**Background**

Nursing schools and care research labs want to try out remote help at home and on the ward. An operator elsewhere looks round, talks to a patient, fetches things and hands them over. They need a telepresence robot with two arms on a wheeled base. Staff and students will also take the arms apart to study them. About ten robots are wanted a year.

**Goals**

- Each hand holds 4.5 kg, and works on tables and beds 500 to 900 mm high, to at least 400 mm beyond the front of the base.
- The hands take cups, drinks cans and small objects, and the operator sees close up what is being picked.
- The operator looks all round from a height between 1.2 and 1.6 m, and is seen on a screen.
- With its arms drawn in, the robot drives at 0.8 m/s or more, along corridors 1.5 m wide and on ramps of 1 in 12.
- It works for 1.5 hours on a charge, at 550 W on average.
- Standing on a level floor, it stays upright with both loaded arms stretched in any direction.
- It notices obstacles ahead over at least 180°.

**Constraints**

- Mass without load: 180 kg at most.
- Stop buttons on the robot, and a wireless one, bring arms and wheels to rest and cut their power within 1.5 s. What the hands hold must not drop.
- The arms stand splashes and wiping.
- Each arm, with its own controls, must also run on the labs' benches. These have 230 V mains, a two-channel stop circuit, and a plate with four M8 threads on a 132 mm circle and two 8 mm dowels midway between threads.
- Tools fit by ISO 9409-1-50-4-M6.
- Every joint can be opened and repaired with ordinary workshop tools.
- The maker is a small machine builder with two fitters, and has no moulds or press tools made.

The designer's answer:

**Three load cases**

1. *Arm straight out.* The longer hand grips 425 + 392 + 82 + 145 = 1,044 mm from the shoulder axis. The load takes 4.5 × 9.81 × 1.04 = 46 N m there, and the arm itself about 57 N m by estimated link masses: 103 N m in all, and about 104 with the wrist tilted to its worst angle.
2. *Ramp.* At the mass limit, with both loads, 189 × 9.81 / 12 = 155 N pulls the robot downhill.
3. *Both loaded arms stretched back.* The centre of mass then lies an estimated 134 mm behind the axle and 531 mm high. This case shapes the base.

**Staying upright on a small base**

4. *Two driven wheels on the middle axle, six castors round them.* The robot turns on the spot. The castors pivot on a circle of 231 mm radius with a trail of 12, so they touch at least 219 mm out. Four castors at 45° would put the rear edge at 231 × 0.707 − 12 = 151 mm, only 17 mm beyond the centre of mass. A castor straight behind leaves 85 mm.
5. *Weight low and forward.* The front castors hang from a solid steel carrier, 30 mm thick, and the rear ones from aluminium risers. Two lead-acid batteries of 12 V, 55 Ah stand with their common middle 25 mm ahead of the axle. A lithium pack would be lighter, but these 34 kg are useful ballast.
6. *Sprung wheels.* With a fixed axle, the wheels would hang in the air at the foot of a ramp, which takes 231 / 24 = 9.6 mm of drop. Each motor sits on a rocker that lets its wheel drop 10 mm. The spring's 165 N becomes 165 × 165 / 85 = 320 N at the wheel. At a friction of 0.8 both wheels hold about 500 N, or 300 N when they brake forward motion, which unloads them; 155 N is needed.
7. *Speed follows the arms' pose.* The motors' peak gives 2 × 20 N m / 0.06 m = 667 N, or 3.7 m/s². With the arms back, the robot tips at 9.81 × 85 / 531 = 1.6 m/s² at most. So the computer allows 1 m/s with the arms stowed, or 0.8 m/s on a ramp, 0.3 m/s with them out ahead, and none otherwise.

**Shoulders, column and cabinets**

8. *The arms hang from faces 1,145 mm high that look outward and 45° down.* Faces looking straight out would put each shoulder 164 × (1 − 0.707) = 48 mm further out. The shoulder centres are 1,029 mm high.
9. *A column of two slotted 40 × 40 profiles.* A welded column would need machining after welding, and a fixed place for every bracket. Here hangers, display and camera clamp into the slots. Two 12 mm aluminium plates clasp the profiles and carry the arm mounts.
10. *One cabinet for each arm, fed with 230 V.* Feeding both arms from the battery would save the 1,600 W inverter, but an arm could not then move to a bench with its own controls. The cabinets hang behind the column, which is why the base needs its weight in front.

**Joints that students can open**

11. *Our own joint modules, in two sizes.* A complete bought arm is quicker to fit, but its joints aren't meant to be opened. One size throughout would be simpler. Its bought motor and reducer parts weigh 1.89 kg against 0.46 kg, so large wrists would add 3 × 1.43 × 9.81 × 0.82 = 35 N m at the shoulder, and 138 N m is over the reducer's rating.
12. *Frameless motor and strain wave reducer, 101 to 1, on a hollow shaft.* A large motor gives 1.4 × 101 × 0.78 = 110 N m and its reducer is rated 108; the peak is 150. A small motor gives 24 N m, its reducer is rated 14, and the peak is 28.

| Joint | Needed, held still | Rated |
|---|---|---|
| Base, shoulder | about 104 N m at most | 108 N m |
| Elbow | about 45 N m | 108 N m |
| Wrists | about 13 N m at most | 14 N m |
| Finger | 5.7 N m for 4.5 kg on two tips | 1.5 N m |

13. *A pin brake with a slip clutch.* A bare pin would stop the rotor dead and shock the reducer. The large clutch slips at 250 N × 0.45 × 16.5 mm = 1.86 N m, which is 187 N m at the joint.
14. *Tubes between castings.* The upper arm is a tube of 86 × 3. At 150 N m it sees 150,000 / 15,700 = 10 MPa, about 30 MPa beside its pin holes. Power and bus run inside the arm from joint to joint. Rubber rings cover the seams, and foam seals the lids.

**Two different hands**

15. Three fingers close round cups and cans. A two-finger gripper beside a depth camera picks small things. A small camera in each palm looks out between the fingers. All five fingers are alike, each forked over a bus servo and hooked inward at the tip. The hands' cables run outside the arms, tied to the tubes with a loop at the elbow. They don't follow whole turns of the arm's base joint, shoulder or wrists. A torn one opens the grip, so the arm's controller stops these joints while the cable still hangs loose. How much turn that leaves them is to be tested.

**Making ten a year**

- Housings and elbows: sand-cast A356, with walls of 3.5 to 4.5 mm; only seats and sockets are bored. They take patterns and core boxes, but no permanent moulds.
- Flanges, shafts, cups, collars and tubes: turned. In motor cups and adapter plates, the rim and the bearing's seat are cut in one chucking.
- Chassis, cabinets and plates: laser-cut, and folded where needed; the 30 mm carrier is cut by plasma. Tabs locate the side walls for welding.
- Covers, lids, pendants and hands: PA12 printed from powder, which needs no mould and allows undercuts.
- Bought: motors, reducers, bearings, servos, batteries, supplies, castors, scanner, cameras, display, speakerphone and stop relay.

**Assembly and service**

1. Weld the chassis and fit the scanner. Fit carrier, risers, wheels and castors from below, then batteries and electrics, skirts, deck and covers.
2. Build the column aside and bolt it to the deck. Hang the cabinets, then fit the power units.
3. Build each joint aside. Join the arm from the foot outward, plug in the leads, and close the lids last.
4. Fit the hands and tie on their cables. With the hand empty, turn base joint and shoulder, then the wrists, singly and together, as far as the cable still hangs loose, and set the controller's limits there.

The covers come off with the column in place. The batteries slide out at the back once the rear covers, rear skirts, rear wall and strap are off. One screw at each arm seam is 6° out of step, so it goes together one way only.

**Check against the brief**

- *4.5 kg in each hand:* the joints hold it by estimate. Round a 66 mm can the pads press with about 75 N, and 75 × 0.6 = 45 N just holds the 44 N: to be tested. Missed for things that only two tips pinch: 2 × 19 × 0.6 = 23 N, or 2.3 kg. For twice the load on two tips, the servos must give 1.5 × 88 / 23 = 5.7 N m by a lower gear, as larger motors of their kind would draw 5 × 1.4 × 5.7 / 1.5 = 27 A from a 15 A supply. Such a servo, with seats and forks to suit, has to be worked out. Shoulder and wrists have room for only 0.4 kg more in a hand, stronger servos included: to be weighed.
- *Reach:* met. At 500 mm high the grip gets about 540 mm beyond the base, against 400, and at 900 mm farther still.
- *Cups, cans, small objects:* to be tested. The close view is met: each palm's camera looks straight at the finger tips, from 93 mm behind them in the right hand and 75 mm in the left. The right hand's servos stand 22 mm apart and reach 25 mm above its lens, which leaves a view 93 × 22 / 25 = 82 mm wide at the tips. The depth camera alone would miss this: the grip lies 49 mm ahead of its lenses but at least 87 mm to the side, so it shows things on the approach, hardly between the fingers.
- *View and screen:* met, with lenses 1,412 mm high, between the 1,200 and 1,600 asked for, and an 8 inch display.
- *Speed:* met on the level, 1 m/s. The 0.8 m/s down a ramp depends on the stronger wheel brakes and the stopping test below.
- *Corridor:* met, about 1.22 m wide with the arms stowed, against 1.5 m.
- *Ramp:* met on the slope, where the motors' rated push is 267 N and the brakes hold 200 N, against 155 N. At its top edge the wheels can rise only 4.6 of the 9.6 mm, so the base rocks over it: to be tested.
- *1.5 hours:* to be tested. At this draw the batteries give an estimated two thirds of their 1,320 Wh, which lasts 1.6 hours at 550 W.
- *Upright in any pose:* to be tested. The wheel springs push up with about 640 N, so the far castors may lift and the robot lean a little. Least room is left to the side: both arms put the centre of mass about 2 × 103 / (183 × 9.81) = 0.115 m out, and the castors there touch at least 0.151 m out.
- *Obstacles:* missed in part: 209°, but only at 280 mm above the floor. Depth cameras looking down must find feet, table edges and stairs too, over the whole 180° ahead. Their number, their places and their view past the arms have to be worked out.
- *Mass:* to be weighed. The parts come to an estimated 169 kg, and some 2 litres of cable to about 5 kg: 174 kg in all. What the speakerphone and the open changes add must fit into the 6 kg that are left.
- *Stop:* any stop button or the wireless stop cuts the power after 1 s, and the fingers stay powered. The arms' stopping is to be tested. Down a ramp the wheels slow the robot by (300 − 155) / 189 = 0.77 m/s², and after 1 s the brakes alone by 0.24, so 1 m/s takes 2 s. So the computer allows only 0.8 m/s there, which takes 1.1 s, but 1.8 s with a tenth less grip, which is too long. Wheel brakes of 270 × 0.06 / 2 = 8.1 N m instead of 6 would use all of that grip and stop it in 0.8 / 0.61 = 1.3 s. Gearmotors with such brakes must be found, and the stop tested on a ramp.
- *Splashes:* to be tested.
- *Bench, tool face, opening the joints:* met. The foot has four M8 holes on a 132 mm circle, with a hole and a slot for the dowels midway between them, and its cabinet takes 230 V and a two-channel stop. The tool face has four M6 threads on 50 mm, a 31.5 mm recess and a 6 mm dowel. Hex keys, circlip pliers and a puller open the joints. Glued motor parts are replaced together with their cup or shaft.

Weak spots, all still open:

- With the arms back, the rear castor bears about 1,070 N, over its 100 kg rating. The base stands still in that pose, but a stronger castor is needed unless the maker allows this load at rest.
- The speed limits are controller settings, not a safety-rated function. A fault could tip the robot, so a safety controller must watch arms and wheels, trip the stop circuit, and cut the wheels' torque at once, not after 1 s, if the arms are out or the wheels don't slow. Otherwise the motors must brake first: down a ramp, the present 6 N m brakes alone take 0.8 / 0.24 = 3.3 s. This protection is missed: the controller, and sensors at arms and wheels that it can trust, have to be worked out.
- A 50 mm castor needs 0.75 of its load as push to climb a 5 mm sill. The buyer must say which sills there are; they may call for larger castors.
- A single 0.9 m door isn't assured: cabinets and handle alone take 758 mm. If the buyer has such doors, a narrower pose for the stowed arms must be worked out.
- No microphone or loudspeaker is built in. To talk to a patient, the operator needs a USB one on the mast's hub, so the robot comes with a USB speakerphone.

The model that follows doesn't have the stronger finger servos and wheel brakes, the depth cameras looking down, the safety controller or the speakerphone yet. All five hold up its release.

design.py (build123d, millimetres) builds the pieces and their assembly, and ends with product, the parts list, where each made piece names the folder of its shop programs. Its other words: bodies: what moves as one, the first standing still; joins: how the copies of a body hold; joints: a tree, each at 0 in the pose drawn; stops: copies that meet at the end of a range; couples: gears, screws, belts and cables; rolls: how it runs on the floor; springs: their two ends; cables: drawn only; order: each copy with the way it comes from, and how far; show: about six seconds of the product at work; along: threaded on before the wire is fixed; yearly: how many are made in a year; spec: the ratings, loads, sizes and flows of such a product; drives: what moves each axis; tools: tool points with their payload. Part 1 of 5:

FILE: design.py
"""Two-armed telepresence robot: two six-axis arms, their cabinets and a sensor mast on a round wheeled base."""

import math
from collections import defaultdict, namedtuple
from functools import cache
from types import SimpleNamespace

from build123d import *


# ---------------------------------------------------------------- Fasteners and fits
# Screws in metal in the joints, wheels, castors and column go in with threadlocker
PITCH = {2: 0.4, 3: 0.5, 4: 0.7, 5: 0.8, 6: 1.0, 8: 1.25, 12: 1.75, 16: 1.5, 20: 1.5}
TAP_DRILL = {2: 1.6, 3: 2.5, 4: 3.3, 5: 4.2, 6: 5.0, 8: 6.8, 12: 10.2, 16: 14.5}
CLEARANCE = {2: 2.4, 2.9: 3.3, 3: 3.4, 4: 4.5, 4.2: 4.6, 5: 5.5, 6: 6.6, 8: 8.5}
CAP_HEAD = {2: 3.8, 3: 5.5, 4: 7, 5: 8.5, 6: 10, 8: 13}  # ISO 4762
BUTTON_HEAD = {3: 5.7, 4: 7.6, 5: 9.5, 6: 10.5, 8: 14}  # ISO 7380
PAN_HEAD = {2.9: (5.5, 2.4), 4.2: (8, 3.5)}  # ISO 7049
CLINCH = {3: (4.2, 1.4, 6.3, 1.5), 4: (5.4, 1.4, 7.9, 2), 6: (8.8, 2.2, 11, 4.1)}  # self-clinching nuts: hole, shank, body and its height
WASHER_T = 1.6  # ISO 7089 M6
SUNK_HEAD = 2.24  # ISO 10642: head over thread diameter
PILOT = 0.78  # hole for a tapping screw, over its diameter
SUNK = 0.25  # a countersunk head lies this far under the face
LEAD_IN = 0.4  # chamfer on spigots, seats and bores
SLIP, SEAM_SLIP = 0.02, 0.05  # off the radius of a spigot: of a bought unit or in one, and between a turned piece and a milled bore
BOND = 0.03  # bond line of a glued seat
PRESS, BEARING_PRESS, TYRE_PRESS = 0.02, 0.005, 0.05  # on the radius: of a bush or clinch nut, of a bearing seat, of the tyre's seat
UP, DOWN = (0, 0, 1), (0, 0, -1)
ON_FLOOR = (Align.CENTER, Align.CENTER, Align.MIN)

# ---------------------------------------------------------------- Base
BASE_R, BASE_W, BASE_H, BASE_CORNER = 279.5, 516, 359, 130  # a circle with two flats
SKIRT_Z, SKIRT_TUCK, WAIST_Z, COVER_SEAM_X, COVER_WALL, COVER_GAP = 28, 5, 205, 65, 3, 0.5
REAR_R, REAR_LEDGE, COVER_EDGE = 259, (232, 248), 4  # above the ledge the back is a smaller circle
GROOVE = [(285, 250), (249, 268), (247, 291), (285, 322)]  # the scanner's groove: radius and height
GROOVE_X, SCAN_Z, SCAN_SLIT, SCAN_SLIT_X = 34, 280, 16, 135
PANEL_ANGLE, PANEL_SEAT = 246, 222  # where the right panel looks; its back from the middle
PANEL = [(-118, 343, 6), (0, 236, 42), (118, 343, 6)]  # corners across and high, with their radii
PANEL_SCREWS, PANEL_BUTTON, PANEL_SOCKETS, PANEL_STOP = ((-38, 336), (38, 336), (0, 257.5)), (0, 296), ((12, 321), (50, 321)), (0, 304)
FITTING, JACK_FITTING, PANEL_WALL = 16, 20, 4  # thread of buttons and of network sockets, and the wall that their nuts clamp
NUT_FLATS = {FITTING: 19, JACK_FITTING: 24}
JACK_MOUTH, JACK_LATCH = (11.9, 6.9, 15), (6.3, 3.1)  # for an RJ45 plug, IEC 60603-7
DECK_T, DECK_RIM, DECK_GRID, DECK_PASSAGE = 6, 8, 50, (-100, 0)
COVER_LUGS = {"Front": ((249, 18), (249, 58)), "Rear": ((235, 96), (233, 176))}  # radius and angle
SKIRT_LUGS = {"Front": ((255, 18), (255, 58)), "Rear": ((238, 100), (255, 160))}
FLOOR_Z, FLOOR_T, FLOOR_INSET = 100, 6, 9
DECK_SCREW_X, DECK_SCREW_Y = (-150, 0, 150), 150
BATTERY, BATTERY_POSTS = (138, 229, 208), (40, 85)  # 12 V 55 Ah, each size within 2
BATTERY_X = 25
BATTERY_GAP, BATTERY_PAD, PAD_Z = 5.5, (200, 60, 8), (175, 212)  # room all round the pair; the foam that fills it, and its height on the front wall and on the others
WALL_T, SIDE_WALL_X, WALL_FLANGE = 4, 180, 40
SIDE_WALL_Y = BATTERY[1] / 2 + BATTERY_GAP
FRONT_WALL_X, REAR_WALL_X = (BATTERY_X + s * (BATTERY[0] + BATTERY_GAP) for s in (1, -1))
WALL_TAB, WALL_TAB_X, TAB_PLAY = (16, 5), (-116, 0, 116), 0.2  # tabs in slots of the floor set the side walls for welding
STRAP_W, STRAP_T, STRAP_H, STRAP_HOLE = 70, 4, 30, 18
STRAP_SCREW_X = (BATTERY_X - 20, BATTERY_X + 20)
REAR_FLANGE, REAR_SCREW_X, REAR_SCREW_Z, CABLE_SLOT = 26, REAR_WALL_X - 17.5, (152, 285), (-95, 324)
BETWEEN_WALLS = 2 * SIDE_WALL_Y - 1.2  # leaves room for folding, welding and four coats
SCANNER_X, SCANNER_SHELF, SCANNER = 212, 218, (60, 86)
WHEEL_R, WHEEL_W, TRACK, TYRE_T = 60, 40, 375, 12
GEARMOTOR_R, GEARMOTOR_L, MOTOR_CIRCLE, MOTOR_NOSE, HUB_CIRCLE, HUB_FACE = 31, 128, 26, 20, 13, 172
ROCKER_Y, ROCKER_PIVOT, ROCKER_TAIL, ROCKER_PAD, ROCKER_BACK = (140, 160), (85, 72), -80, (51, 57), 28
ROCKER_RANGE = (-6.9, 3.1)  # the wheel drops 10 and rises 4.6; the foot of a 1 in 12 ramp takes 9.6 of the drop
GUIDE, GUIDE_THREAD, GUIDE_SLOT = (10, 70), (8, 13), (-84.5, -78.5, 11)  # ISO 7379 shoulder screw; its slot in the rocker: from, to, width
BUMP_PAD, BUMP_X = (30, 18, 6), -10
ROCKER_ROUND, PIVOT_BLOCK, BLOCK_SCREWS = 2.5, (36, 22, 42), (11, 3)
PIVOT_D, PIVOT_THREAD, PIVOT_BUSH = 16, (12, 18), 18  # ISO 7379 shoulder screw in a wrapped bush
WHEEL_SPRING = (19.2, 2.2, 10, 77)  # outer diameter, wire, coils, free length: 4.8 N/mm, 165 N as fitted, 320 N at the wheel
CASTOR_CIRCLE, CASTOR_D, CASTOR_H, CASTOR_TRAIL, CASTOR_HOLES, CASTOR_PLATE = 231, 50, 70, 12, (48, 48), 3  # as far out as they can swivel inside the skirt
CASTORS = {"front": 0, "front left": 45, "rear left": 135, "rear": 180, "rear right": 225, "front right": 315}
CASTOR_THREAD = 13  # depth of the castors' threads in carrier and risers
CARRIER_X, CARRIER_INSET, CARRIER_CORNER = 108, 5.5, 10
CARRIER_SCREWS, CARRIER_RELIEF = ((121, 165), (212, 65)), 3  # on each side; room under the screws that end in the floor
CARRIER_DOWEL, CARRIER_DOWEL_AT, CARRIER_SLOT = (8, 16), (220, 115), 11  # the second dowel lies in a slot that points at the first
RISER_R, RISER_SPIGOT, RISER_SCREW_X = 43, (10, 5), 24  # over each rear castor; its spigot's radius and height
FLOOR_PLAY = 0.15  # on the radius, round dowels and spigots in the floor's cut holes
COMPUTER, COMPUTER_AT = (170, 160, 48), (55, 236)  # size; place on the left wall
MOTOR_PASSAGE = (-52, 135)  # for the motors' cables
WHEEL_DRIVE, WHEEL_DRIVE_AT = (100, 64, 26), (-110, 200)
POWER_BOARD, POWER_BOARD_AT = (130, 90), (55, 230)  # on the right wall
POWER_PLUGS = {"battery": (-50, 4), "always": (52, 4), "right drive": (-38, -30), "left drive": (-20, -30), "computer": (-2, -30), "charger": (20, -30), "tether": (38, -30),
               "coil": (-49, 26), "start": (-38, 26), "right stop": (-46, 38), "left stop": (-30, 38), "stop": (-14, 38), "relay": (10, 38), "link": (40, 38)}
CONTACTOR_AT, CHARGE_X, CHARGE_SCREW_Y = (0, 200), 244, 36
ROCKER_T = ROCKER_Y[1] - ROCKER_Y[0] - 0.2
FLOOR_TOP, DECK_Z = FLOOR_Z + FLOOR_T, BASE_H - DECK_T
CARRIER_T = FLOOR_Z - CASTOR_H
BATTERY_TOP = FLOOR_TOP + BATTERY[2]
STRAP_Z = BATTERY_TOP + BATTERY_GAP + STRAP_HOLE

# ---------------------------------------------------------------- Arms
UPPER_ARM, FOREARM = 425, 392.3  # axis to axis
WRIST_OFFSET, TOOL_REACH = 109.2, 82.3  # wrist 2 beside the base axis; wrist 2 to the tool face
ARM_X, ARM_Y, ARM_Z, ARM_TILT = 20, 201, 1145, 135  # middle of each mounting face; the base axis from upright
POSE = {"right": (83.5, -139.7, 104.7, -77.7, -54.8, 52), "left": (-69.5, 111.1, -75.2, -138.9, -92, 150)}
AXES = ("base", "shoulder", "elbow", "wrist 1", "wrist 2", "wrist 3")
TURN_RANGE, ELBOW_RANGE, JOINT_SPEED, RATIO = 360, 160, 180, 101  # the elbow's module turns as far as the others, but beyond 160 the forearm meets the upper arm; with a hand's cable tied on, the controller's limits for the other joints are narrower
STOW_REACH, STOW_LOW = 450, 400  # stowed elbows and tool points stay this near the base's middle, ahead and to each side, and above this height

# A joint stands on its output seam, z = 0, with the lid above and its branch toward +x.
LARGE = SimpleNamespace(
    name="Large", r=59, wall=4, branch_z=61.3, branch_x=74.5, collar=57.5, waist=51, blend=3.5,
    rim=108, crown=122, lid_edge=7, lid_wall=2.5, lug_circle=51, lug=5, lug_angles=(40, 140, 220, 320),
    ring=10.5, ring_wall=2, spigot=52.5, spigot_length=10, spigot_bore=45, screw=4, seam_screws=10, seam_screw=12, setback=5.3,
    web=(-2, 4), gear=55, gear_circle=51, gear_screws=8, gear_screw=35, spline=(32, 42.5), spline_top=15,
    output_circle=38.5, output_screws=8, output_screw=12, race=44, race_z=(16, 33), hat=37, adapter=41, shoulder=44, ledge=9,
    bearing="6805", seat=(12.5, 18.5, 7), front_z=32, rear_z=69, hub=24, boss=21.5,
    stator=(31.5, 42.5), stack=(48.5, 61.5), coil=5.5, coil_rim=2.2, magnet=25.5, cup=45.5, back=(68.5, 73),
    shaft_bore=10, shaft_end=11.5, press=0.02, tube=(8, 9), star=35, post_circle=40, board=44, disc=20, wire=2.5,
    seal=(11, 14, 4), pilot=(9, 12, 4), lead=(33.5, 14), collar_pin=18,
    clutch=(14, 19), clutch_force=250, circlip=SimpleNamespace(groove=26.6, t=1.5, lug=4.7, back=3.2, gap=4.2, grams=2.7),
    plugs={"feed": (26, 20), "feed bus": (33, -6), "onward": (-22, 24), "onward bus": (-22, -8), "wrists": (-36, 8), "motor": (0, -32.5), "brake": (-35, -9)},
    size=25, motor="85 x 13, 1.4 N m at 11 A, 4.2 peak", rated=108, peak=150, grams=(170, 470, 610, 190, 164, 168, 120))
SMALL = SimpleNamespace(
    name="Small", r=38.5, wall=3.5, branch_z=44, branch_x=50.7, collar=37, waist=33, blend=3,
    rim=74.5, crown=98, lid_edge=10, lid_wall=2, lug_circle=32.6, lug=4.2, lug_angles=(55, 180, 305),
    ring=8, ring_wall=1.5, spigot=33, spigot_length=7.5, spigot_bore=27, screw=3, seam_screws=8, seam_screw=10, setback=4.1,
    web=(-2.4, 2), gear=35, gear_circle=32, gear_screws=6, gear_screw=25, spline=(18.3, 25), spline_top=9,
    output_circle=22, output_screws=6, output_screw=10, race=27.5, race_z=(10, 22), hat=24, adapter=27, shoulder=29.5, ledge=7,
    bearing="6802", seat=(7.5, 12, 5), front_z=21, rear_z=46, hub=15, boss=13.7,
    stator=(17.5, 25), stack=(32.5, 40.5), coil=4, coil_rim=1.6, magnet=13, cup=27, back=(45.5, 49.5),
    shaft_bore=5.5, shaft_end=6.8, press=0.015, tube=(4.2, 5), star=20, post_circle=23.6, board=27.5, disc=15, wire=2,
    seal=(6.5, 9.5, 3), pilot=(5, 7.5, 4), lead=(19, 10), collar_pin=6,
    clutch=(9, 13), clutch_force=70, circlip=SimpleNamespace(groove=17, t=1.2, lug=3.9, back=2.4, gap=3.6, grams=1.1),
    plugs={"feed": (21, 5), "feed bus": (21, -3.5), "onward": (-15.5, 7), "onward bus": (-13, -5.5), "motor": (0, -23), "brake": (-20, -5)},
    size=14, motor="50 x 8, 0.3 N m at 3 A, 0.7 peak", rated=14, peak=28, grams=(52, 135, 130, 32, 40, 36, 33))
SEAM_GAP, SLIDE_RING = 1, 0.8  # between turning housings; PTFE ring
RING_STRETCH, RING_LIP = 0.0202, 0.2  # of the rubber rings over the seams; their lip is pressed back this far by the next housing
SEAM_KEY = 6  # one screw of each seam stands so many degrees out of step, so that the seam goes together one way only
RIM_SLOPE, LID_SLOPE, LID_DOME = 11, 6, 500  # the lid is a wedge with a slight crown
LID_LIP = (1, 3)  # the bead round a lid's rim: proud and high
LID_SEAL, LID_GAP, LID_FLOOR, LUG_DEPTH = 2, 1.4, 4.5, 11
AIR_GAP, MOTOR_SLOTS, MOTOR_POLES, PRELOAD_GAP = 0.6, 18, 20, 0.6
POST, POST_ANGLES, BOARD_T = 20, (90, 210, 330), 1.6  # the drive board stands on three spacers
SOLENOID_D, SOLENOID_H, SOLENOID_ANGLE, LEAD_ANGLE = 10, 10, 150, 255
LEAD_TIE, LEAD_TIE_RISE = (3.2, 2.3, 0.8, 2.5), 16  # radius round the spacer and round the leads, thickness, width
STAR_T, STAR_ARMS, STAR_PLAY, LINING_T, DISC_T, CLUTCH_SPRING = 2, 6, 0.15, 1, 0.8, (2.4, 4)  # the spring's height, fitted and free
HUB_RISE, STAR_RISE, DISC_RISE, RING_RISE, TUBE_RISE = 5, 11, 16.5, 24.5, 30  # above the motor cup
RING_WIDTH, RING_SCREW_ANGLE, BOARD_NOTCH = 5, 180, 3  # the output's encoder ring; room between board and lugs
SEAL_GRIP = 0.05  # on the radius, at a shaft seal's lip and at its rim
FLAT_PLUG = (-7, 3)  # mouth and contacts of a plug that lies flat on its board, from its middle
FOOT_R, FOOT_H, FOOT_RIM, FOOT_SEAT, FOOT_BORE = 74.5, 103, 20, 16, 54
FOOT_CIRCLE, FOOT_BOLTS, FOOT_DOWELS, FOOT_POCKET = 66, (0, 90, 180, 270), (45, 225), (76, 34)
FOOT_SLOT, FOOT_DOWEL_DEPTH = (10, 8), 9  # the second dowel lies in a slot that points at the first
GLAND_Z, GLAND_ANGLE, FOOT_TURN = 50, 225, {"right": 0, "left": 180}
UPPER_TUBE, FOREARM_TUBE = (86, 3), (68, 2)  # diameter, wall
COLLAR_LENGTH = {"Large": 16, "Small": 13}
COLLAR_WEB = {"Large": 0, "Small": 2}
COLLAR_LAND, COLLAR_PIN_D, COLLAR_PIN_Z, COLLAR_PINS = 6, 3, 3.5, (0, 110, 250)
FAR_COLLAR_TURN = {"Large": 180, "Small": 0}
ELBOW_DROP = LARGE.branch_x + SMALL.branch_z + SMALL.branch_x - WRIST_OFFSET  # forearm axis beyond the elbow seam
ELBOW_X, ELBOW_WALL = 92, 4.5
ELBOW_SECTIONS = [((58, -16), (-54, -48)), ((61, -20), (-25, -88)), ((66, -22), (25, -99)), ((74, -23), (60, -98))]  # inner and outer point of each circle
TOOL_FACE = TOOL_REACH - SMALL.branch_z
TOOL_R, TOOL_STEP, TOOL_RECESS, TOOL_CIRCLE, TOOL_WALL = 31.5, 6.5, 15.75, 25, 12  # ISO 9409-1-50-4-M6
TOOL_BOLTS, TOOL_SOCKET_Z = (45, 135, 225, 315), -18
TOOL_DOWEL, TOOL_DOWEL_ANGLE = (6, 12), 90
TOOL_BORE, TOOL_FLOOR = 12, TOOL_WALL + 2 - TOOL_FACE
TOOL_BOARD_R, TOOL_POST, TOOL_POSTS, TOOL_PLUG, TOOL_BUS_Y = 22, 6, ((-16, 0), (16, 0)), (0, 15), 7.5

MODULES = {"Large": LARGE, "Small": SMALL}
TUBES = {"Large": UPPER_TUBE, "Small": FOREARM_TUBE}
TUBE_LENGTH = {"Large": UPPER_ARM - 2 * LARGE.branch_x, "Small": FOREARM - ELBOW_X - SMALL.branch_x}  # from seam to seam

# ---------------------------------------------------------------- Torso
PROFILE, SLOT, SLOT_LIP, SLOT_DEPTH, SLOT_WIDE = 40, 8.2, 4.3, 12.2, 18  # 40 x 40 profile with slot 8
POST_X, POST_Y, POST_TOP = ARM_X, 32, 1370
SOLE, SOLE_X, SOLE_Y = 12, (-72, 112), 128  # the foot plate
TOE_X, TOE = 100, (24, 10)
SOLE_SCREWS = [(x, y) for x in (-50, TOE_X) for y in (-100, 100)]
BRACKET, BRACKET_T, BRACKET_HOLES = 72, 6, (20, 56)
YOKE_T, YOKE_TOP, YOKE_BOTTOM, YOKE_HALF = 12, 1195, 1090, 226  # the two shoulder plates
MOUNT_R, MOUNT_T, MOUNT_SCREWS = 78, 12, (-25, 0, 25)
BEAM_LENGTH, BEAM_SCREWS, YOKE_SCREWS = 140, (80, 165), (1115, 1175)
CAP_T, CAP_Y, CAP_SCREWS = 3, 168, (180, 212)  # the plate over each end of the shoulder plates
MAST_BRACKET, MAST_BRACKET_HOLES = (12, 36, 30, 3), (7.5, 22)  # foot, leg, width, wall; the hole in each
STRIP, STRIP_Z, STRIP_SCREWS = (36, 4), (655, 855), (692, 818)  # the flat connector on the side of each upright
HANGER_T, HANGER_Z, HANGER_HALF, HANGER_STRIP, HANGER_FLANGE = 4, (408, 765), 296, (16, 70), 32
DISPLAY, DISPLAY_Z, DISPLAY_SCREWS, DISPLAY_PLATE = (190, 148, 12), 1310, (70, 37.5), 6
CAMERA, CAMERA_Z, HOLDER = (30, 20, 124), 1308, (10, 104, 20)
BRICK, BRICK_Z, BRICK_FOOT = (44, 116, 36), 1067, (13, 20)  # its foot: how high, and how far below its middle
SOLE_TOP, POST_BACK, POST_FRONT = BASE_H + SOLE, POST_X - PROFILE / 2, POST_X + PROFILE / 2

# ---------------------------------------------------------------- Control cabinets, pendants and power units
CABINET, CABINET_T, CABINET_AT = (304, 420, 181), 2, (-145, 209, 578)  # wide, high, deep; middle of the back
DOOR_FRAME, DOOR_RIM, GASKET, GASKET_GAP, DOOR_DEPTH = 5, 15, 8, 5.4, 18.6
DOOR_SCREWS = ((0, 140), (-122, -186), (122, -186))  # the latch, and two screws below
HOOK_X, HOOK_Y, HOOK_T, HOOK_SHANK, HOOK_NOSE, HOOK_EAR = 130, 165, 3, 12, (5, 4, 6), (14, 15)  # the door hangs on two hooks when it is undone; the nose: drop, play, width
BOLT_AT = (194, 16)  # the bright bolt in the corner of the handle's side
HANGER_SPAN, HANGER_DROP, HANGER_RISE = 150, 15, 23
HANGER_SCREWS = [(s * HANGER_SPAN / 2, z - HANGER_DROP - CABINET_AT[2]) for s in (-1, 1) for z in HANGER_Z]
FILTER, FILTER_AT, FAN, FAN_SCREWS = (150, 130, 6), (32, 74), (120, 25), 105
HANDLE_Z, HANDLE_SPAN, HANDLE_H, SWITCH_AT, SWITCH = 89, 112, 36, (145, 138), (32, 10)
GLAND_HOLE, GLANDS = 16.4, ((-100, 150), (-20, 110), (40, 110), (-60, 130), (90, 140))  # arm, mains, pendant, network and stop circuit, in the bottom
EARTH_AT, DOOR_EARTH_AT = (-4, -105), (-60, -160)
MAIN_SUPPLY, MAIN_SUPPLY_AT, AUX_SUPPLY, AUX_SUPPLY_AT = (124, 225, 41), (-78, -52), (129, 97, 30), (-76, 114)
MAINBOARD, MAINBOARD_AT, SAFETY_BOARD, SAFETY_BOARD_AT, RESISTOR, RESISTOR_AT = (102, 146), (70, 82), (110, 90), (66, -50), (124, 40, 20), (62, -140)
SAFETY_PLUGS = {"supply": (-44, -22), "arm": (44, -22), "resistor": (24, -38), "bus": (46, 0), "pendant": (46, 20), "mainboard": (34, 38), "fan": (20, 38), "relay": (-8, 38)}
PENDANT, PENDANT_AT, PENDANT_WALL, PENDANT_SPLIT, PENDANT_CORNER = (324, 196, 34), (14, 4), 2.5, 22, 26
SCREEN, SCREEN_X, PENDANT_STOP, PENDANT_POWER, PENDANT_HOOKS = (226, 150, 8), 22, (-124, 44), (-124, 0), ((-80, 50), (80, 50))
PENDANT_PORT = (PENDANT_STOP[0], -PENDANT[1] / 2, PENDANT_SPLIT)  # the cable leaves in the seam
CORNER_GAP = 0.5  # between two folded walls
KEYHOLE, STUD_D = 12, 8  # the stud's shoulder is wider than the door's hole, and seats on the sheet
PENDANT_LUG = (50, 4, 14)  # on the top edge, over each keyhole: wide, proud, deep
TRAY_X, TRAY_HALF, TRAY_T, TRAY_FEET, TRAY_LIFT = (-318, -51), 159, 6, ((-300, -172), 78), 10
HOODS = {"Low": (-317, -162, 82), "High": (-156, -52, 138)}  # from x, to x, height
HOOD_T, MESH, MESH_PITCH = 1, 12, 16.5
INVERTER, CONVERTER, CONVERTER_AT, STOP_RELAY, STOP_RELAY_AT = (260, 92, 124), (150, 100, 42), (-240, 60), (80, 46, 60), (-240, -62)
PLUG_X, PLUG = -212, (36, 70, 20)
TRAY_Z = CABINET_AT[2] + CABINET[1] / 2 + TRAY_LIFT
DOOR_Z = CABINET[2] + DOOR_FRAME + GASKET_GAP + DOOR_DEPTH

GROMMETS = {"Floor": ((16, 16), 3, FLOOR_T), "Wall": ((80, 24), 1.5, WALL_T), "Deck": ((48, 48), 2, DECK_T), "Hanger": ((50, 50), 2, HANGER_T),  # hole, lining and wall
            "Tray": ((44, 16), 1.5, TRAY_T), "Pendant": ((10, 10), 1.6, PENDANT_WALL), "Hand": ((9, 9), 1.55, 2.7)}

# ---------------------------------------------------------------- Hands: z out of the tool face
SERVO, SERVO_AXIS, HORN, HORN_CIRCLE = (25, 30, 45), 35, (20, 3), 7  # case; its axis above the bottom; a horn on one side and an idler on the other
FINGER_T, FINGER_W, FINGER_BACK, FINGER_BRIDGE = 3.5, 16, 10, (16.5, 24)  # cheeks, width, depth; the bridge between the cheeks
FINGER_KNEE, FINGER_HOOK, FINGER_TIP = 48, 21.5, 86  # from the pivot; at the knee the finger hooks inward at 45 degrees, and so presses a can or cup into the hand
PAD_T, GRIP_Z = 2, 43  # what the hand closes round lies this far beyond the pivots
TIP_PAD, SHANK_PAD = (15, FINGER_W - 2, PAD_T), (28, FINGER_W - 2, PAD_T)
FINGER_OPEN, SEAT_WALL, SEAT_DEPTH, SEAT_FLOOR = 70, 2.5, 20, 4
SHELL_ROWS = [(0, 64, 64), (8, 78, 84), (22, 92, 104), (42, 99, 112), (64, 99, 111), (82, 96, 108)]  # the left hand: height, width, depth
SHELL_WALL, SHELL_FLOOR, HAND_PORT, PALM_T, PALM_SCREWS = 2.5, 6, 60, 5, ((-36, -14), (36, -14), (0, 48))
LEFT_SEATS = [(-23.5, 15, 90), (23.5, 15, 90), (0, -31, 270)]  # each servo's place, and the way its finger's back looks
RIGHT_SEATS = [(0, s * (FINGER_HOOK + PAD_T), 90 * s) for s in (1, -1)]  # the tips meet flat
SERVO_LEAD, GRIPPER_PORT = -10, (16, -4)  # where a servo's lead leaves its foot, and where the cable enters the gripper
ADAPTER_FLOOR, LEFT_SPLICE = 4, (-10, -8, 52)
RIGHT_GRIP, ADAPTER_T, ADAPTER_R, ADAPTER_SCREWS = 4, 12, 38, ((-26, 0), (26, 0))
ADAPTER_LOBE = [(30, 24), (58, -10), (58, -58), (0, -58), (-22, -30)]
SENSOR_BOX, SENSOR_AT, SENSOR = ((58, 112), (-74, -22), (-6, 24)), (87, -76), (146, 24, 24)
PALM_CAMERA, PALM_RISE = (8, 20), 18  # diameter and length; height of the left palm's ridge, which holds its camera
LEFT_EYE = (0, (LEFT_SEATS[0][1] + LEFT_SEATS[2][1]) / 2, SHELL_ROWS[-1][0] + PALM_T + PALM_RISE - PALM_CAMERA[1])  # the foot of each palm's camera
RIGHT_EYE = (0, 0, ADAPTER_T + 3 + SEAT_FLOOR)
CUP = (39, 28, 84, 2)  # the beaker in the left hand: radius at mouth and base, height, wall

# ---------------------------------------------------------------- Cable ties on the arms
TIE_W, TIE_T, TIE_EYE = 4.8, 1.3, 3.2
TIES = {"right": ((160, -72), (165, 170)), "left": ((160, 72), (140, 207))}  # along the tube and round it, on upper arm and forearm


# ================================================================ Sketches and holes that many pieces use
Bore = namedtuple("Bore", "at along d depth tap thread sink ream", defaults=(0, 0, 0, 0))


def clear(at, along, m, wall, sunk=False):
    """A clearance hole through a wall for a screw of size m."""
    return Bore(tuple(at), tuple(along), CLEARANCE[m], wall + 0.5, sink=SUNK_HEAD * m + 2 * SUNK if sunk else 0)


def tapped(at, along, m, thread, through=False):
    """A tapped hole; a through thread is two pitches longer than the wall."""
    thread += 2 * PITCH[m] * through
    return Bore(tuple(at), tuple(along), TAP_DRILL[m], thread + 2 * PITCH[m], m, thread)


def clinched(at, along, m, wall):
    """The hole for a self-clinching nut."""
    return Bore(tuple(at), tuple(along), CLINCH[m][0], wall + 0.5)


def reamed(at, along, d, depth):
    return Bore(tuple(at), tuple(along), d - 0.2, depth + 1, ream=d, thread=depth)


def polar(r, angle, z=0.0):
    return (r * math.cos(math.radians(angle)), r * math.sin(math.radians(angle)), z)


def spaced(count, first=0.0):
    return [first + 360 * k / count for k in range(count)]


def grid(xs, ys):
    return [(x, y) for x in xs for y in ys]


def both(v):
    return (-v, v)


def facing(at, way):
    """The place at a point whose z axis looks that way."""
    return Plane(origin=tuple(at), z_dir=tuple(way)).location


def chamfered(corners):
    """The corners of an outline; one with a third number is chamfered by that much."""
    points = []
    for k, corner in enumerate(corners):
        here = Vector(corner[:2])
        sides = (corners[k - 1], corners[(k + 1) % len(corners)]) if len(corner) > 2 else ()
        points += [here + (Vector(side[:2]) - here).normalized() * corner[2] for side in sides] or [here]
    return [(p.X, p.Y) for p in points]


def outline(corners, plane=Plane.XZ, radius=0):
    with BuildSketch(plane) as sketch:
        Polygon(*chamfered(corners), align=None)
        if radius:
            fillet(sketch.vertices(), radius)
    return sketch.sketch


def band(r0, r1, z0, z1, edge=0):
    """The section of a plain ring."""
    return [(r, z, edge) if edge and r else (r, z) for r, z in ((r0, z0), (r1, z0), (r1, z1), (r0, z1))]


def strip(path, t, plane):
    """The section of sheet t thick, bent at right angles along its middle line with an inner radius of t."""
    path = [Vector(p) for p in path]
    left = [Vector(0, 0, 1).cross((b - a).normalized()) * (t / 2) for a, b in zip(path, path[1:])]
    shifts = [left[0], *(a + b for a, b in zip(left, left[1:])), left[-1]]
    with BuildSketch(plane) as sketch:
        Polygon(*[p - s for p, s in zip(path, shifts)], *[p + s for p, s in zip(path, shifts)][::-1], align=None)
        for k in range(1, len(path) - 1):
            inward = shifts[k] * math.copysign(1, left[k - 1].cross(left[k]).Z)
            fillet(sketch.vertices().sort_by_distance(path[k] + inward)[0], t)
            fillet(sketch.vertices().sort_by_distance(path[k] - inward)[0], 2 * t)
    return sketch.sketch


def channel(width, height, t, plane):
    """A U of sheet with these outside sizes, its back on the sketch's x axis."""
    half = (width - t) / 2
    return strip([(-half, height), (-half, t / 2), (half, t / 2), (half, height)], t, plane)


@cache
def cutter(d, depth, tap, thread, sink, ream):
    """What drill, tap, reamer and countersink take out, along +z from the face."""
    mouth = (tap or ream or d) / 2
    side = [(sink / 2 + 0.3, -0.3), (mouth, sink / 2 - mouth)] if sink else [(mouth, -0.3)]
    if tap or ream:
        side += [(mouth, thread), (d / 2, thread)]
    with BuildPart() as tool:
        revolve(outline([(0, -0.3), *side, (d / 2, depth), (0, depth + 0.3 * d)]), Axis.Z)
    return tool.part


def drill(holes):
    """Cuts the holes into the piece that is being built."""
    add([facing(h.at, h.along) * cutter(*h[2:]) for h in holes], mode=Mode.SUBTRACT)


def block(x0, x1, y0, y1, z0, z1, mode=Mode.ADD):
    with Locations((x0, y0, z0)):
        Box(x1 - x0, y1 - y0, z1 - z0, align=Align.MIN, mode=mode)


def peg(at, way, d, length, mode=Mode.ADD):
    with Locations(facing(at, way)):
        Cylinder(d / 2, length, align=ON_FLOOR, mode=mode)


def sockets(holes):
    """Cuts the tapped holes of a bought unit: (mouth, way, size, depth)."""
    for at, way, m, depth in holes:
        peg(at, way, m, depth, Mode.SUBTRACT)


def turned(profile, holes=()):
    with BuildPart() as piece:
        revolve(outline(profile), Axis.Z)
        if holes:
            drill(holes)
    return piece.part


# ================================================================ Standard parts
def key_socket(d, top, depth):
    with BuildSketch(Plane.XY.offset(top - depth)) as sketch:
        RegularPolygon(0.33 * d, 6, major_radius=False)
    return sketch.sketch


def make_cap_screw(d, length):
    head = CAP_HEAD[d] / 2
    with BuildPart() as screw:
        revolve(outline([(0, -length), (d / 2, -length), (d / 2, 0), (head, 0), (head, d), (0, d)]), Axis.Z)
        extrude(key_socket(1.15 * d, d, 0.55 * d), d, mode=Mode.SUBTRACT)
    return screw.part


def make_button_screw(d, length):
    head, high = BUTTON_HEAD[d] / 2, 0.55 * d
    with BuildPart() as screw:
        revolve(outline([(0, -length), (d / 2, -length), (d / 2, 0), (head, 0), (0.92 * head, 0.45 * high), (0.48 * head, high), (0, high)]), Axis.Z)
        extrude(key_socket(0.95 * d, high, 0.35 * d), d, mode=Mode.SUBTRACT)
    return screw.part


def make_sunk_screw(d, length):
    head = SUNK_HEAD * d / 2
    with BuildPart() as screw:
        revolve(outline([(0, -length), (d / 2, -length), (d / 2, d / 2 - head), (head, 0), (0, 0)]), Axis.Z)
        extrude(key_socket(0.95 * d, 0, 0.4 * d), d, mode=Mode.SUBTRACT)
    return screw.part


def make_tapping_screw(d, length):
    head, high = PAN_HEAD[d]
    with BuildPart() as screw:
        revolve(outline([(0, -length), (0.1 * d, -length), (d / 2, 0.8 * d - length), (d / 2, 0), (head / 2, 0), (head / 2, high, 0.9), (0, high)]), Axis.Z)
        with Locations((0, 0, high)):
            for turn in (0, 90):
                Box(0.9 * d, 0.2 * d, high, rotation=(0, 0, turn), mode=Mode.SUBTRACT)
    return screw.part


def make_standoff(d, length, stud):
    """Hexagon spacer: it stands on z = 0 with its stud below."""
    with BuildPart() as standoff:
        with BuildSketch():
            RegularPolygon({3: 5.5, 4: 7, 5: 8}[d] / 2, 6, major_radius=False)
        extrude(amount=length)
        peg((0, 0, 0), DOWN, d, stud)
        peg((0, 0, length), DOWN, d, min(2.4 * d, length - 1.5), Mode.SUBTRACT)
    return standoff.part


def make_washer():
    return turned(band(3.2, 6, 0, WASHER_T))


def make_nut():
    with BuildPart() as nut:
        with BuildSketch():
            RegularPolygon(5, 6, major_radius=False)
            Circle(3, mode=Mode.SUBTRACT)
        extrude(amount=5.2)
    return nut.part


def make_dowel(d, length):
    return turned(band(0, d / 2, 0, length, min(0.6, d / 10)))


def make_set_screw(d, length):
    with BuildPart() as screw:
        revolve(outline([(0, -length), (d / 2, -length, 0.12 * d), (d / 2, 0), (0, 0)]), Axis.Z)
        extrude(key_socket(0.75 * d, 0, 0.65 * d), d, mode=Mode.SUBTRACT)
    return screw.part


def make_circlip(c):
    """DIN 471, as it sits in its groove."""
    inner, across = c.groove / 2, c.gap / 2 + 2
    with BuildPart() as ring:
        with BuildSketch():
            with Locations((0, 0.2 * c.back)):
                Circle(inner + 0.8 * c.back)
            with Locations(*grid(both(across), [-0.6 * inner])):
                Rectangle(4, inner + c.lug, align=(Align.CENTER, Align.MAX))
            Circle(inner + c.lug, mode=Mode.INTERSECT)
            Circle(inner, mode=Mode.SUBTRACT)
            Rectangle(c.gap, inner + 2 * c.lug, align=(Align.CENTER, Align.MAX), mode=Mode.SUBTRACT)
            with Locations(*grid(both(across), [-math.sqrt((inner + c.lug - 2) ** 2 - across ** 2)])):
                Circle(1, mode=Mode.SUBTRACT)  # for the pliers
        extrude(amount=c.t)
    return ring.part


def make_clinch_nut(m):
    """Its shank is pressed into sheet that lies from z = 0 down."""
    hole, shank, body, high = CLINCH[m]
    return turned([(m / 2, -shank), (hole / 2 + PRESS, -shank), (hole / 2 + PRESS, 0), (body / 2, 0), (body / 2, high), (m / 2, high)])


def oval(size, grow=0.0):
    """A slot of this length and width, or a circle."""
    length, width = (v + 2 * grow for v in size)
    with BuildSketch() as sketch:
        SlotOverall(length, width) if length > width else Circle(width / 2)
    return sketch.sketch


def make_grommet(name):
    """It lines a hole in a wall that lies from z = 0 down."""
    size, lining, wall = GROMMETS[name]
    with BuildPart() as grommet:
        for grow, z0, z1 in ((2.5, 0, 2), (0, -wall, 0), (0.8, -wall - 1.5, -wall)):
            extrude(Pos(0, 0, z0) * oval(size, grow), z1 - z0)
        extrude(oval(size, -lining), wall + 2, both=True, mode=Mode.SUBTRACT)
    return grommet.part


# ================================================================ Base
def base_plan(inset, z):
    with BuildSketch(Plane.XY.offset(z)) as plan:
        Circle(BASE_R - inset)
        Rectangle(3 * BASE_R, BASE_W - 2 * inset, mode=Mode.INTERSECT)
        fillet([v for v in plan.vertices() if abs(v.Y) > 1], BASE_CORNER - inset)
    return plan.sketch


def deck_plan(inset, z):
    with BuildSketch(Plane.XY.offset(z)) as plan:
        add(base_plan(inset, 0))
        with BuildSketch(mode=Mode.SUBTRACT):
            Rectangle(BASE_R + 5, 2 * BASE_R, align=(Align.MAX, Align.CENTER))
            Circle(REAR_R - inset, mode=Mode.SUBTRACT)
    return plan.sketch


@cache
def cover_body(inset):
    """The white upper body; with an inset, the room inside it."""
    with BuildPart() as groove:
        revolve(outline([(r - inset, z + inset * (1 if k > 1 else -1)) for k, (r, z) in enumerate(GROOVE)], radius=0), Axis.Z)
        reach = [(GROOVE_X - inset, 257 - inset), (130, 246 - inset), (300, 240), (300, 330), (150, 326 + inset), (GROOVE_X - inset, 296 + inset)]
        extrude(outline(reach, radius=16 + inset), 300, both=True, mode=Mode.INTERSECT)
    with BuildPart() as ledge:
        revolve(outline([(REAR_R - inset, REAR_LEDGE[1] - inset), (BASE_R + 3 - inset, REAR_LEDGE[0] - inset), (300, REAR_LEDGE[0] - inset), (300, 400), (REAR_R - inset, 400)]), Axis.Z)
        split(bisect_by=Plane.YZ, keep=Keep.BOTTOM)
    with BuildPart() as body:
        extrude(base_plan(inset, WAIST_Z + COVER_GAP - inset), BASE_H - WAIST_Z - COVER_GAP + 2 * inset)
        add(ledge.part, mode=Mode.SUBTRACT)
        if not inset:
            fillet(body.faces().sort_by(Axis.Z)[-1].edges(), COVER_EDGE)
        add(groove.part, mode=Mode.SUBTRACT)
    return body.part


def quarter(end):
    """Keeps the front or rear quarter on the left of the piece that is being built."""
    x0, x1 = (COVER_SEAM_X + COVER_GAP, 300) if end == "Front" else (-300, COVER_SEAM_X - COVER_GAP)
    block(x0, x1, COVER_GAP / 2, 300, 0, 400, Mode.INTERSECT)


def lugs(spots, z0, z1, within):
    """Lugs that reach in from a cover's wall."""
    with BuildPart() as reach:
        for r, a in spots:
            with BuildSketch(Plane.XY.offset(z0)):
                with Locations(Rot(0, 0, a) * Pos(r + 20, 0)):
                    SlotCenterToCenter(40, 16)
            extrude(amount=z1 - z0)
        add(within, mode=Mode.INTERSECT)
    return reach.part


def panel_plane(side=1):
    """The seat of the left panel, or with side -1 the right one: x across, y up, z out."""
    out = Vector(polar(1, -side * PANEL_ANGLE))
    return Plane(out * PANEL_SEAT, Vector(0, 0, 1).cross(out), out)


def panel_outline(plane, grow=0.0):
    with BuildSketch(plane) as sketch:
        Polygon(*[corner[:2] for corner in PANEL], align=None)
        for u, z, r in PANEL:
            fillet(sketch.vertices().sort_by_distance((u, z))[0], r)
        if grow:
            offset(amount=grow, kind=Kind.INTERSECTION)
    return sketch.sketch


@cache
def left_cover(end):
    with BuildPart() as cover:
        add(cover_body(0))
        add(cover_body(COVER_WALL), mode=Mode.SUBTRACT)
        with BuildPart():  # the rim round the deck
            extrude(deck_plan(COVER_WALL - 1, DECK_Z), DECK_T - 1)
            extrude(deck_plan(COVER_EDGE + 0.2, BASE_H - 1), 1)
        extrude(deck_plan(DECK_RIM - COVER_GAP, DECK_Z), DECK_T, mode=Mode.SUBTRACT)
        add(lugs(COVER_LUGS[end], DECK_Z - 14, DECK_Z, cover_body(1)))
        quarter(end)
        if end == "Front":
            block(SCAN_SLIT_X, 300, 0, 300, SCAN_Z - SCAN_SLIT / 2, SCAN_Z + SCAN_SLIT / 2, Mode.SUBTRACT)
        else:
            seat = panel_plane()
            with BuildPart():  # the pocket behind the panel
                extrude(panel_outline(seat.offset(-COVER_WALL), COVER_WALL), 60, dir=seat.z_dir)
                add(cover_body(1), mode=Mode.INTERSECT)
            extrude(panel_outline(seat, 0.3), 70, dir=seat.z_dir, mode=Mode.SUBTRACT)
            extrude(panel_outline(seat, -14), 10, dir=-seat.z_dir, mode=Mode.SUBTRACT)
            drill([clear(seat.from_local_coords(p), -seat.z_dir, 2.9, COVER_WALL) for p in PANEL_SCREWS])
        for r, a in COVER_LUGS[end]:
            peg(polar(r, a, DECK_Z), DOWN, PILOT * 4.2, 12, Mode.SUBTRACT)
    return cover.part


def skirt_body(inset):
    with BuildPart() as body:
        extrude(base_plan(inset, SKIRT_Z + 30), WAIST_Z - SKIRT_Z - 30 + inset)
        loft([base_plan(inset + SKIRT_TUCK, SKIRT_Z - inset), base_plan(inset, SKIRT_Z + 30)])
    return body.part


@cache
def left_skirt(end):
    with BuildPart() as skirt:
        add(skirt_body(0))
        add(skirt_body(COVER_WALL), mode=Mode.SUBTRACT)
        with BuildPart():
            extrude(base_plan(COVER_WALL + 0.3, WAIST_Z - 1), 7)
            extrude(base_plan(COVER_WALL - 1, WAIST_Z - 6), 5)
            extrude(base_plan(2 * COVER_WALL, WAIST_Z - 6), 12, mode=Mode.SUBTRACT)
        add(lugs(SKIRT_LUGS[end], FLOOR_TOP, FLOOR_TOP + 6, skirt_body(1)))
        quarter(end)
        drill([clear(polar(r, a, FLOOR_TOP + 6), DOWN, 5, 6) for r, a in SKIRT_LUGS[end]])
        if end == "Front":  # the charger's tongue comes in here
            block(CHARGE_X, 300, 0, 32, FLOOR_TOP + 2, FLOOR_TOP + 30, Mode.SUBTRACT)
    return skirt.part


def placed(shape, mirrored=False):
    with BuildPart() as piece:
        add(shape.mirror(Plane.XZ) if mirrored else shape)
    return piece.part


def make_front_left_cover():
    return placed(left_cover("Front"))


def make_front_right_cover():
    return placed(left_cover("Front"), mirrored=True)


def make_rear_left_cover():
    return placed(left_cover("Rear"))


def make_rear_right_cover():
    return placed(left_cover("Rear"), mirrored=True)


def make_front_left_skirt():
    return placed(left_skirt("Front"))


def make_front_right_skirt():
    return placed(left_skirt("Front"), mirrored=True)


def make_rear_left_skirt():
    return placed(left_skirt("Rear"))


def make_rear_right_skirt():
    return placed(left_skirt("Rear"), mirrored=True)


def panel_face(u):
    """The height of the flat seat round a fitting in a panel."""
    return round(math.sqrt(REAR_R ** 2 - (abs(u) + 10) ** 2) - PANEL_SEAT - 3)


def panel(fittings):
    """A panel, flush with the round of the cover; fittings are (place, thread, seat)."""
    with BuildPart() as piece:
        extrude(panel_outline(Plane.XY), 60, dir=UP)
        with Locations((0, 300, -PANEL_SEAT)):
            Cylinder(REAR_R - 0.6, 200, rotation=(90, 0, 0), mode=Mode.INTERSECT)
        extrude(panel_outline(Plane.XY, -14), 20, dir=UP, mode=Mode.SUBTRACT)
        for (u, z), thread, seat in fittings:
            peg((u, z, 0), UP, thread + 0.3, 60, Mode.SUBTRACT)
            peg((u, z, 0), UP, NUT_FLATS[thread] + 7, panel_face(u) - PANEL_WALL, Mode.SUBTRACT)
            peg((u, z, panel_face(u)), UP, seat, 20, Mode.SUBTRACT)
        for u, z in PANEL_SCREWS:
            peg((u, z, 0), UP, PILOT * 2.9, 9, Mode.SUBTRACT)
    return piece.part


def make_connector_panel():
    return panel([(PANEL_BUTTON, FITTING, 21), *[(p, JACK_FITTING, 25) for p in PANEL_SOCKETS]])


def make_stop_panel():
    return panel([(PANEL_STOP, FITTING, 34)])


def make_power_button():
    return turned([(0, -22), (8, -22, 1), (8, 0), (10, 0), (10, 2, 0.8), (6.5, 2), (6.5, 1), (6, 1), (6, 2.5), (0, 2.5)])


def make_network_socket():
    r, (w, h, deep), (latch_w, latch_h) = JACK_FITTING / 2, JACK_MOUTH, JACK_LATCH
    with BuildPart() as socket:
        revolve(outline([(0, -20), (r, -20, 1), (r, 0), (r + 2, 0), (r + 2, 3, 0.6), (0, 3)]), Axis.Z)
        with BuildSketch(Plane.XY.offset(3)):
            Rectangle(w, h)
            with Locations((0, -(h + latch_h) / 2)):
                Rectangle(latch_w, latch_h)
        extrude(amount=-deep, mode=Mode.SUBTRACT)
    return socket.part


def make_stop_button():
    return turned([(0, -20), (8, -20, 1), (8, 0), (13, 0), (13, 4, 1), (7, 4), (7, 9), (14.5, 9), (14.5, 19, 3), (0, 20)])


def make_panel_nut(thread):
    with BuildPart() as nut:
        with BuildSketch():
            RegularPolygon(NUT_FLATS[thread] / 2, 6, major_radius=False)
            Circle(thread / 2, mode=Mode.SUBTRACT)
        extrude(amount=-4)
    return nut.part


def mirrored_spots(table, z):
    return [polar(r, s * a, z) for spots in table.values() for r, a in spots for s in (1, -1)]


def deck_spots():
    """The grid of threads, but for those near the rim and the places that other holes take."""
    steps = [DECK_GRID * k for k in range(-5, 6)]
    return [(x, y) for x, y in grid(steps, steps) if math.hypot(x, y) < 230 and (x, y) not in grid(DECK_SCREW_X, both(DECK_SCREW_Y)) + [DECK_PASSAGE]]


def deck_holes():
    return ([tapped((x, y, BASE_H), DOWN, 6, DECK_T, through=True) for x, y in deck_spots()] + [clear(p, DOWN, 4.2, DECK_T) for p in mirrored_spots(COVER_LUGS, BASE_H)]
            + [clear((x, y, BASE_H), DOWN, 6, DECK_T, sunk=True) for x, y in grid(DECK_SCREW_X, both(DECK_SCREW_Y))])


def make_deck(drilled=True):
    with BuildPart() as deck:
        extrude(deck_plan(DECK_RIM, DECK_Z), DECK_T)
        peg((*DECK_PASSAGE, DECK_Z), UP, GROMMETS["Deck"][0][0], DECK_T, Mode.SUBTRACT)
        if drilled:
            drill(deck_holes())
    return deck.part


def castor_middles(end):
    return [polar(CASTOR_CIRCLE, a)[:2] for where, a in CASTORS.items() if where.startswith(end)]


def castor_spots(x, y, z):
    return [(x + dx, y + dy, z) for dx, dy in grid(both(CASTOR_HOLES[0] / 2), both(CASTOR_HOLES[1] / 2))]


def carrier_spots(z):
    return [(x, s * y, z) for x, y in CARRIER_SCREWS for s in (1, -1)]


def carrier_dowels():
    return grid([CARRIER_DOWEL_AT[0]], both(CARRIER_DOWEL_AT[1]))


def riser_spots(z):
    return [(x + dx, y, z) for x, y in castor_middles("rear") for dx in both(RISER_SCREW_X)]


def rim_spots(z):
    """Where the skirts and the charge contact are screwed to the floor."""
    return mirrored_spots(SKIRT_LUGS, z) + [(CHARGE_X, y, z) for y in both(CHARGE_SCREW_Y)]


def block_spots(s, z):
    return [(ROCKER_PIVOT[0] + dx, s * (ROCKER_Y[0] - PIVOT_BLOCK[1] / 2 + BLOCK_SCREWS[1]), z) for dx in both(BLOCK_SCREWS[0])]

def floor_holes():
    top = lambda spots: [(x, y, FLOOR_TOP) for x, y, *_ in spots]
    return ([tapped(p, DOWN, 6, FLOOR_T, through=True) for p in carrier_spots(FLOOR_TOP) + riser_spots(FLOOR_TOP)] + [tapped(p, DOWN, 5, FLOOR_T, through=True) for p in rim_spots(FLOOR_TOP)]
            + [tapped(p, DOWN, GUIDE_THREAD[0], FLOOR_T, through=True) for p in top(grid([ROCKER_TAIL], both(sum(ROCKER_Y) / 2)))] + [clear(p, DOWN, 6, FLOOR_T) for s in (1, -1) for p in block_spots(s, FLOOR_TOP)])


def make_floor_plate(drilled=True):
    hole, slot = carrier_dowels()
    with BuildPart() as floor:
        extrude(base_plan(FLOOR_INSET, FLOOR_Z), FLOOR_T)
        with BuildSketch(Plane.XY.offset(FLOOR_Z)):
            with Locations(*grid([0], both(TRACK / 2))):
                RectangleRounded(2 * WHEEL_R - 8, WHEEL_W + 10, 6)
            with Locations(*grid([MOTOR_PASSAGE[0]], both(MOTOR_PASSAGE[1]))):
                Circle(GROMMETS["Floor"][0][0] / 2)
            with Locations(*grid(WALL_TAB_X, both(SIDE_WALL_Y + WALL_T / 2))):
                Rectangle(WALL_TAB[0] + 2 * TAB_PLAY, WALL_T + 2 * TAB_PLAY)
            with Locations(*castor_middles("rear")):
                Circle(RISER_SPIGOT[0] + FLOOR_PLAY)
            with Locations(hole):
                Circle(CARRIER_DOWEL[0] / 2 + FLOOR_PLAY)
            with Locations(slot):
                SlotOverall(CARRIER_SLOT, CARRIER_DOWEL[0] + 2 * FLOOR_PLAY, rotation=90)
        extrude(amount=FLOOR_T, mode=Mode.SUBTRACT)
        if drilled:
            drill(floor_holes())
    return floor.part


def castor_carrier_holes():
    return ([tapped(p, UP, 6, CASTOR_THREAD) for x, y in castor_middles("front") for p in castor_spots(x, y, CASTOR_H)] + [clear(p, UP, 6, CARRIER_T, sunk=True) for p in carrier_spots(CASTOR_H)]
            + [reamed((x, y, FLOOR_Z), DOWN, CARRIER_DOWEL[0], CARRIER_T + 1) for x, y in carrier_dowels()] + [clear(p, DOWN, 6, CARRIER_RELIEF) for p in rim_spots(FLOOR_Z) if p[0] > CARRIER_X])


def make_castor_carrier(drilled=True):
    with BuildPart() as carrier:
        extrude(base_plan(CARRIER_INSET, CASTOR_H), CARRIER_T)
        split(bisect_by=Plane.YZ.offset(CARRIER_X))
        fillet(carrier.edges().filter_by(Axis.Z).group_by(Axis.X)[0], CARRIER_CORNER)
        if drilled:
            drill(castor_carrier_holes())
    return carrier.part


def castor_riser_profile():
    """The castor bears on z = 0; the spigot stands in the floor."""
    r, high = RISER_SPIGOT
    return [(0, 0), (RISER_R, 0, LEAD_IN), (RISER_R, CARRIER_T, LEAD_IN), (r, CARRIER_T), (r, CARRIER_T + high, 2 * LEAD_IN), (0, CARRIER_T + high)]


def castor_riser_holes():
    return [tapped(p, UP, 6, CASTOR_THREAD) for p in castor_spots(0, 0, 0)] + [clear((x, 0, 0), UP, 6, CARRIER_T, sunk=True) for x in both(RISER_SCREW_X)]


def make_castor_riser():
    return turned(castor_riser_profile(), castor_riser_holes())


def corner_spots(middle, size, edge):
    return [(middle[0] + dx, middle[1] + dz) for dx, dz in grid(both(size[0] / 2 - edge), both(size[1] / 2 - edge))]


def side_wall_holes():
    """Both walls are alike, and the right one stands turned round: each has the holes of both."""
    y = SIDE_WALL_Y + WALL_T
    units = corner_spots(COMPUTER_AT, COMPUTER, 6) + corner_spots(WHEEL_DRIVE_AT, WHEEL_DRIVE, 5) + corner_spots((-WHEEL_DRIVE_AT[0], WHEEL_DRIVE_AT[1]), WHEEL_DRIVE, 5)
    return ([tapped((x, y, z), (0, -1, 0), 4, WALL_T, through=True) for x, z in units]
            + [tapped((-x, y, z), (0, -1, 0), 3, WALL_T, through=True) for x, z in corner_spots(POWER_BOARD_AT, POWER_BOARD, 5)]
            + [clear((x, y, z), (0, -1, 0), 4, WALL_T) for x, z in grid(sum(map(both, STRAP_SCREW_X), ()), [STRAP_Z]) + grid(both(REAR_SCREW_X), REAR_SCREW_Z)]
            + [clinched((x, DECK_SCREW_Y, DECK_Z), DOWN, 6, WALL_T) for x in DECK_SCREW_X])


def make_side_wall(drilled=True):
    y, z = SIDE_WALL_Y + WALL_T / 2, DECK_Z - WALL_T / 2
    with BuildPart() as wall:
        extrude(strip([(y, FLOOR_TOP), (y, z), (SIDE_WALL_Y + WALL_FLANGE, z)], WALL_T, Plane.YZ), SIDE_WALL_X, both=True)
        with Locations(*[(x, y, FLOOR_TOP - WALL_TAB[1]) for x in WALL_TAB_X]):
            Box(WALL_TAB[0], WALL_T, WALL_TAB[1], align=ON_FLOOR)
        with BuildSketch(Plane.XZ.offset(-y)):
            with Locations(CABLE_SLOT):
                SlotOverall(*GROMMETS["Wall"][0])
            with Locations(*grid((-90, 0, 90), [135])):
                SlotOverall(70, 26)
        extrude(amount=WALL_T, both=True, mode=Mode.SUBTRACT)
        if drilled:
            drill(side_wall_holes())
    return wall.part


def scanner_spots(z):
    return [(SCANNER_X + dx, dy, z) for dx, dy in grid(both(22), both(22))]


def front_wall_holes():
    return [clear(p, DOWN, 3, WALL_T) for p in scanner_spots(SCANNER_SHELF)]


def make_front_wall(drilled=True):
    """Its top is bent forward as the scanner's shelf."""
    x, z = FRONT_WALL_X + WALL_T / 2, SCANNER_SHELF - WALL_T / 2
    with BuildPart() as wall:
        extrude(strip([(x, FLOOR_TOP), (x, z), (SCANNER_X + 32, z)], WALL_T, Plane.XZ), SIDE_WALL_Y, both=True)
        for y in (-SIDE_WALL_Y, 45):
            block(FRONT_WALL_X + 30, 300, y, y + SIDE_WALL_Y - 45, z - WALL_T, z + WALL_T, Mode.SUBTRACT)
        if drilled:
            drill(front_wall_holes())
    return wall.part


def rear_wall_holes():
    return ([tapped((REAR_WALL_X - WALL_T, CONTACTOR_AT[0] + dy, CONTACTOR_AT[1]), (1, 0, 0), 4, WALL_T, through=True) for dy in both(34)]
            + [tapped((REAR_SCREW_X, s * BETWEEN_WALLS / 2, z), (0, -s, 0), 4, WALL_T, through=True) for s, z in grid((1, -1), REAR_SCREW_Z)])


def make_rear_wall(drilled=True):
    """It is screwed between the side walls, so that the batteries can slide out at the back."""
    with BuildPart() as wall:
        extrude(channel(BETWEEN_WALLS, REAR_FLANGE, WALL_T, Plane((REAR_WALL_X, 0, FLOOR_TOP), (0, 1, 0), UP)), DECK_Z - FLOOR_TOP - 35)
        with BuildSketch(Plane.YZ.offset(REAR_WALL_X - WALL_T)):
            with Locations((0, 285), (0, 140)):
                SlotOverall(170, 44)
        extrude(amount=WALL_T, mode=Mode.SUBTRACT)
        if drilled:
            drill(rear_wall_holes())
    return wall.part


def strap_holes():
    return [tapped((x - BATTERY_X, s * BETWEEN_WALLS / 2, STRAP_HOLE), (0, -s, 0), 4, STRAP_T, through=True) for x, s in grid(STRAP_SCREW_X, (1, -1))]


def make_battery_strap(drilled=True):
    with BuildPart() as strap:
        extrude(channel(BETWEEN_WALLS, STRAP_H, STRAP_T, Plane.YZ), STRAP_W / 2, both=True)
        if drilled:
            drill(strap_holes())
    return strap.part


def make_battery():
    x, y, z = BATTERY
    with BuildPart() as battery:
        Box(x, y, z, align=ON_FLOOR)
        fillet(battery.edges().filter_by(Axis.Z), 6)
        for s in (1, -1):
            peg((BATTERY_POSTS[0], s * BATTERY_POSTS[1], z), UP, 16, 8)
    return battery.part


def make_pad(size):
    """A pad of foam or rubber sheet; its glued side lies on z = 0."""
    length, width, t = size
    with BuildPart() as pad:
        with BuildSketch():
            RectangleRounded(length, width, 2)
        extrude(amount=t)
    return pad.part


def pivot_block_holes():
    """The block hangs from z = 0, with its pivot along y."""
    drop = FLOOR_Z - ROCKER_PIVOT[1]
    return [tapped((dx, BLOCK_SCREWS[1], 0), DOWN, 6, 12) for dx in both(BLOCK_SCREWS[0])] + [tapped((0, PIVOT_BLOCK[1] / 2, -drop), (0, -1, 0), PIVOT_THREAD[0], PIVOT_BLOCK[1], through=True)]


def make_pivot_block(drilled=True):
    w, d, h = PIVOT_BLOCK
    with BuildPart() as pivot:
        block(-w / 2, w / 2, -d / 2, d / 2, -h, 0)
        if drilled:
            drill(pivot_block_holes())
    return pivot.part


def motor_spots(z):
    return [polar(MOTOR_CIRCLE, a, z) for a in spaced(4, 45)]


def rocker_outline():
    """Seen along the axle, which is its origin."""
    (px, pz), (low, high) = (ROCKER_PIVOT[0], ROCKER_PIVOT[1] - WHEEL_R), [z - WHEEL_R for z in ROCKER_PAD]
    return [(ROCKER_TAIL - 14, low), (-48, low), (-26, -35), (26, -35), (px + 14, pz - 14), (px + 14, pz + 14), (26, ROCKER_BACK), (-30, ROCKER_BACK), (-58, high), (ROCKER_TAIL - 14, high)]


def rocker_holes():
    half = ROCKER_T / 2
    return [clear(p, DOWN, 5, 2 * half) for p in motor_spots(half)] + [reamed((ROCKER_PIVOT[0], ROCKER_PIVOT[1] - WHEEL_R, half), DOWN, PIVOT_BUSH, 2 * half + 1)]
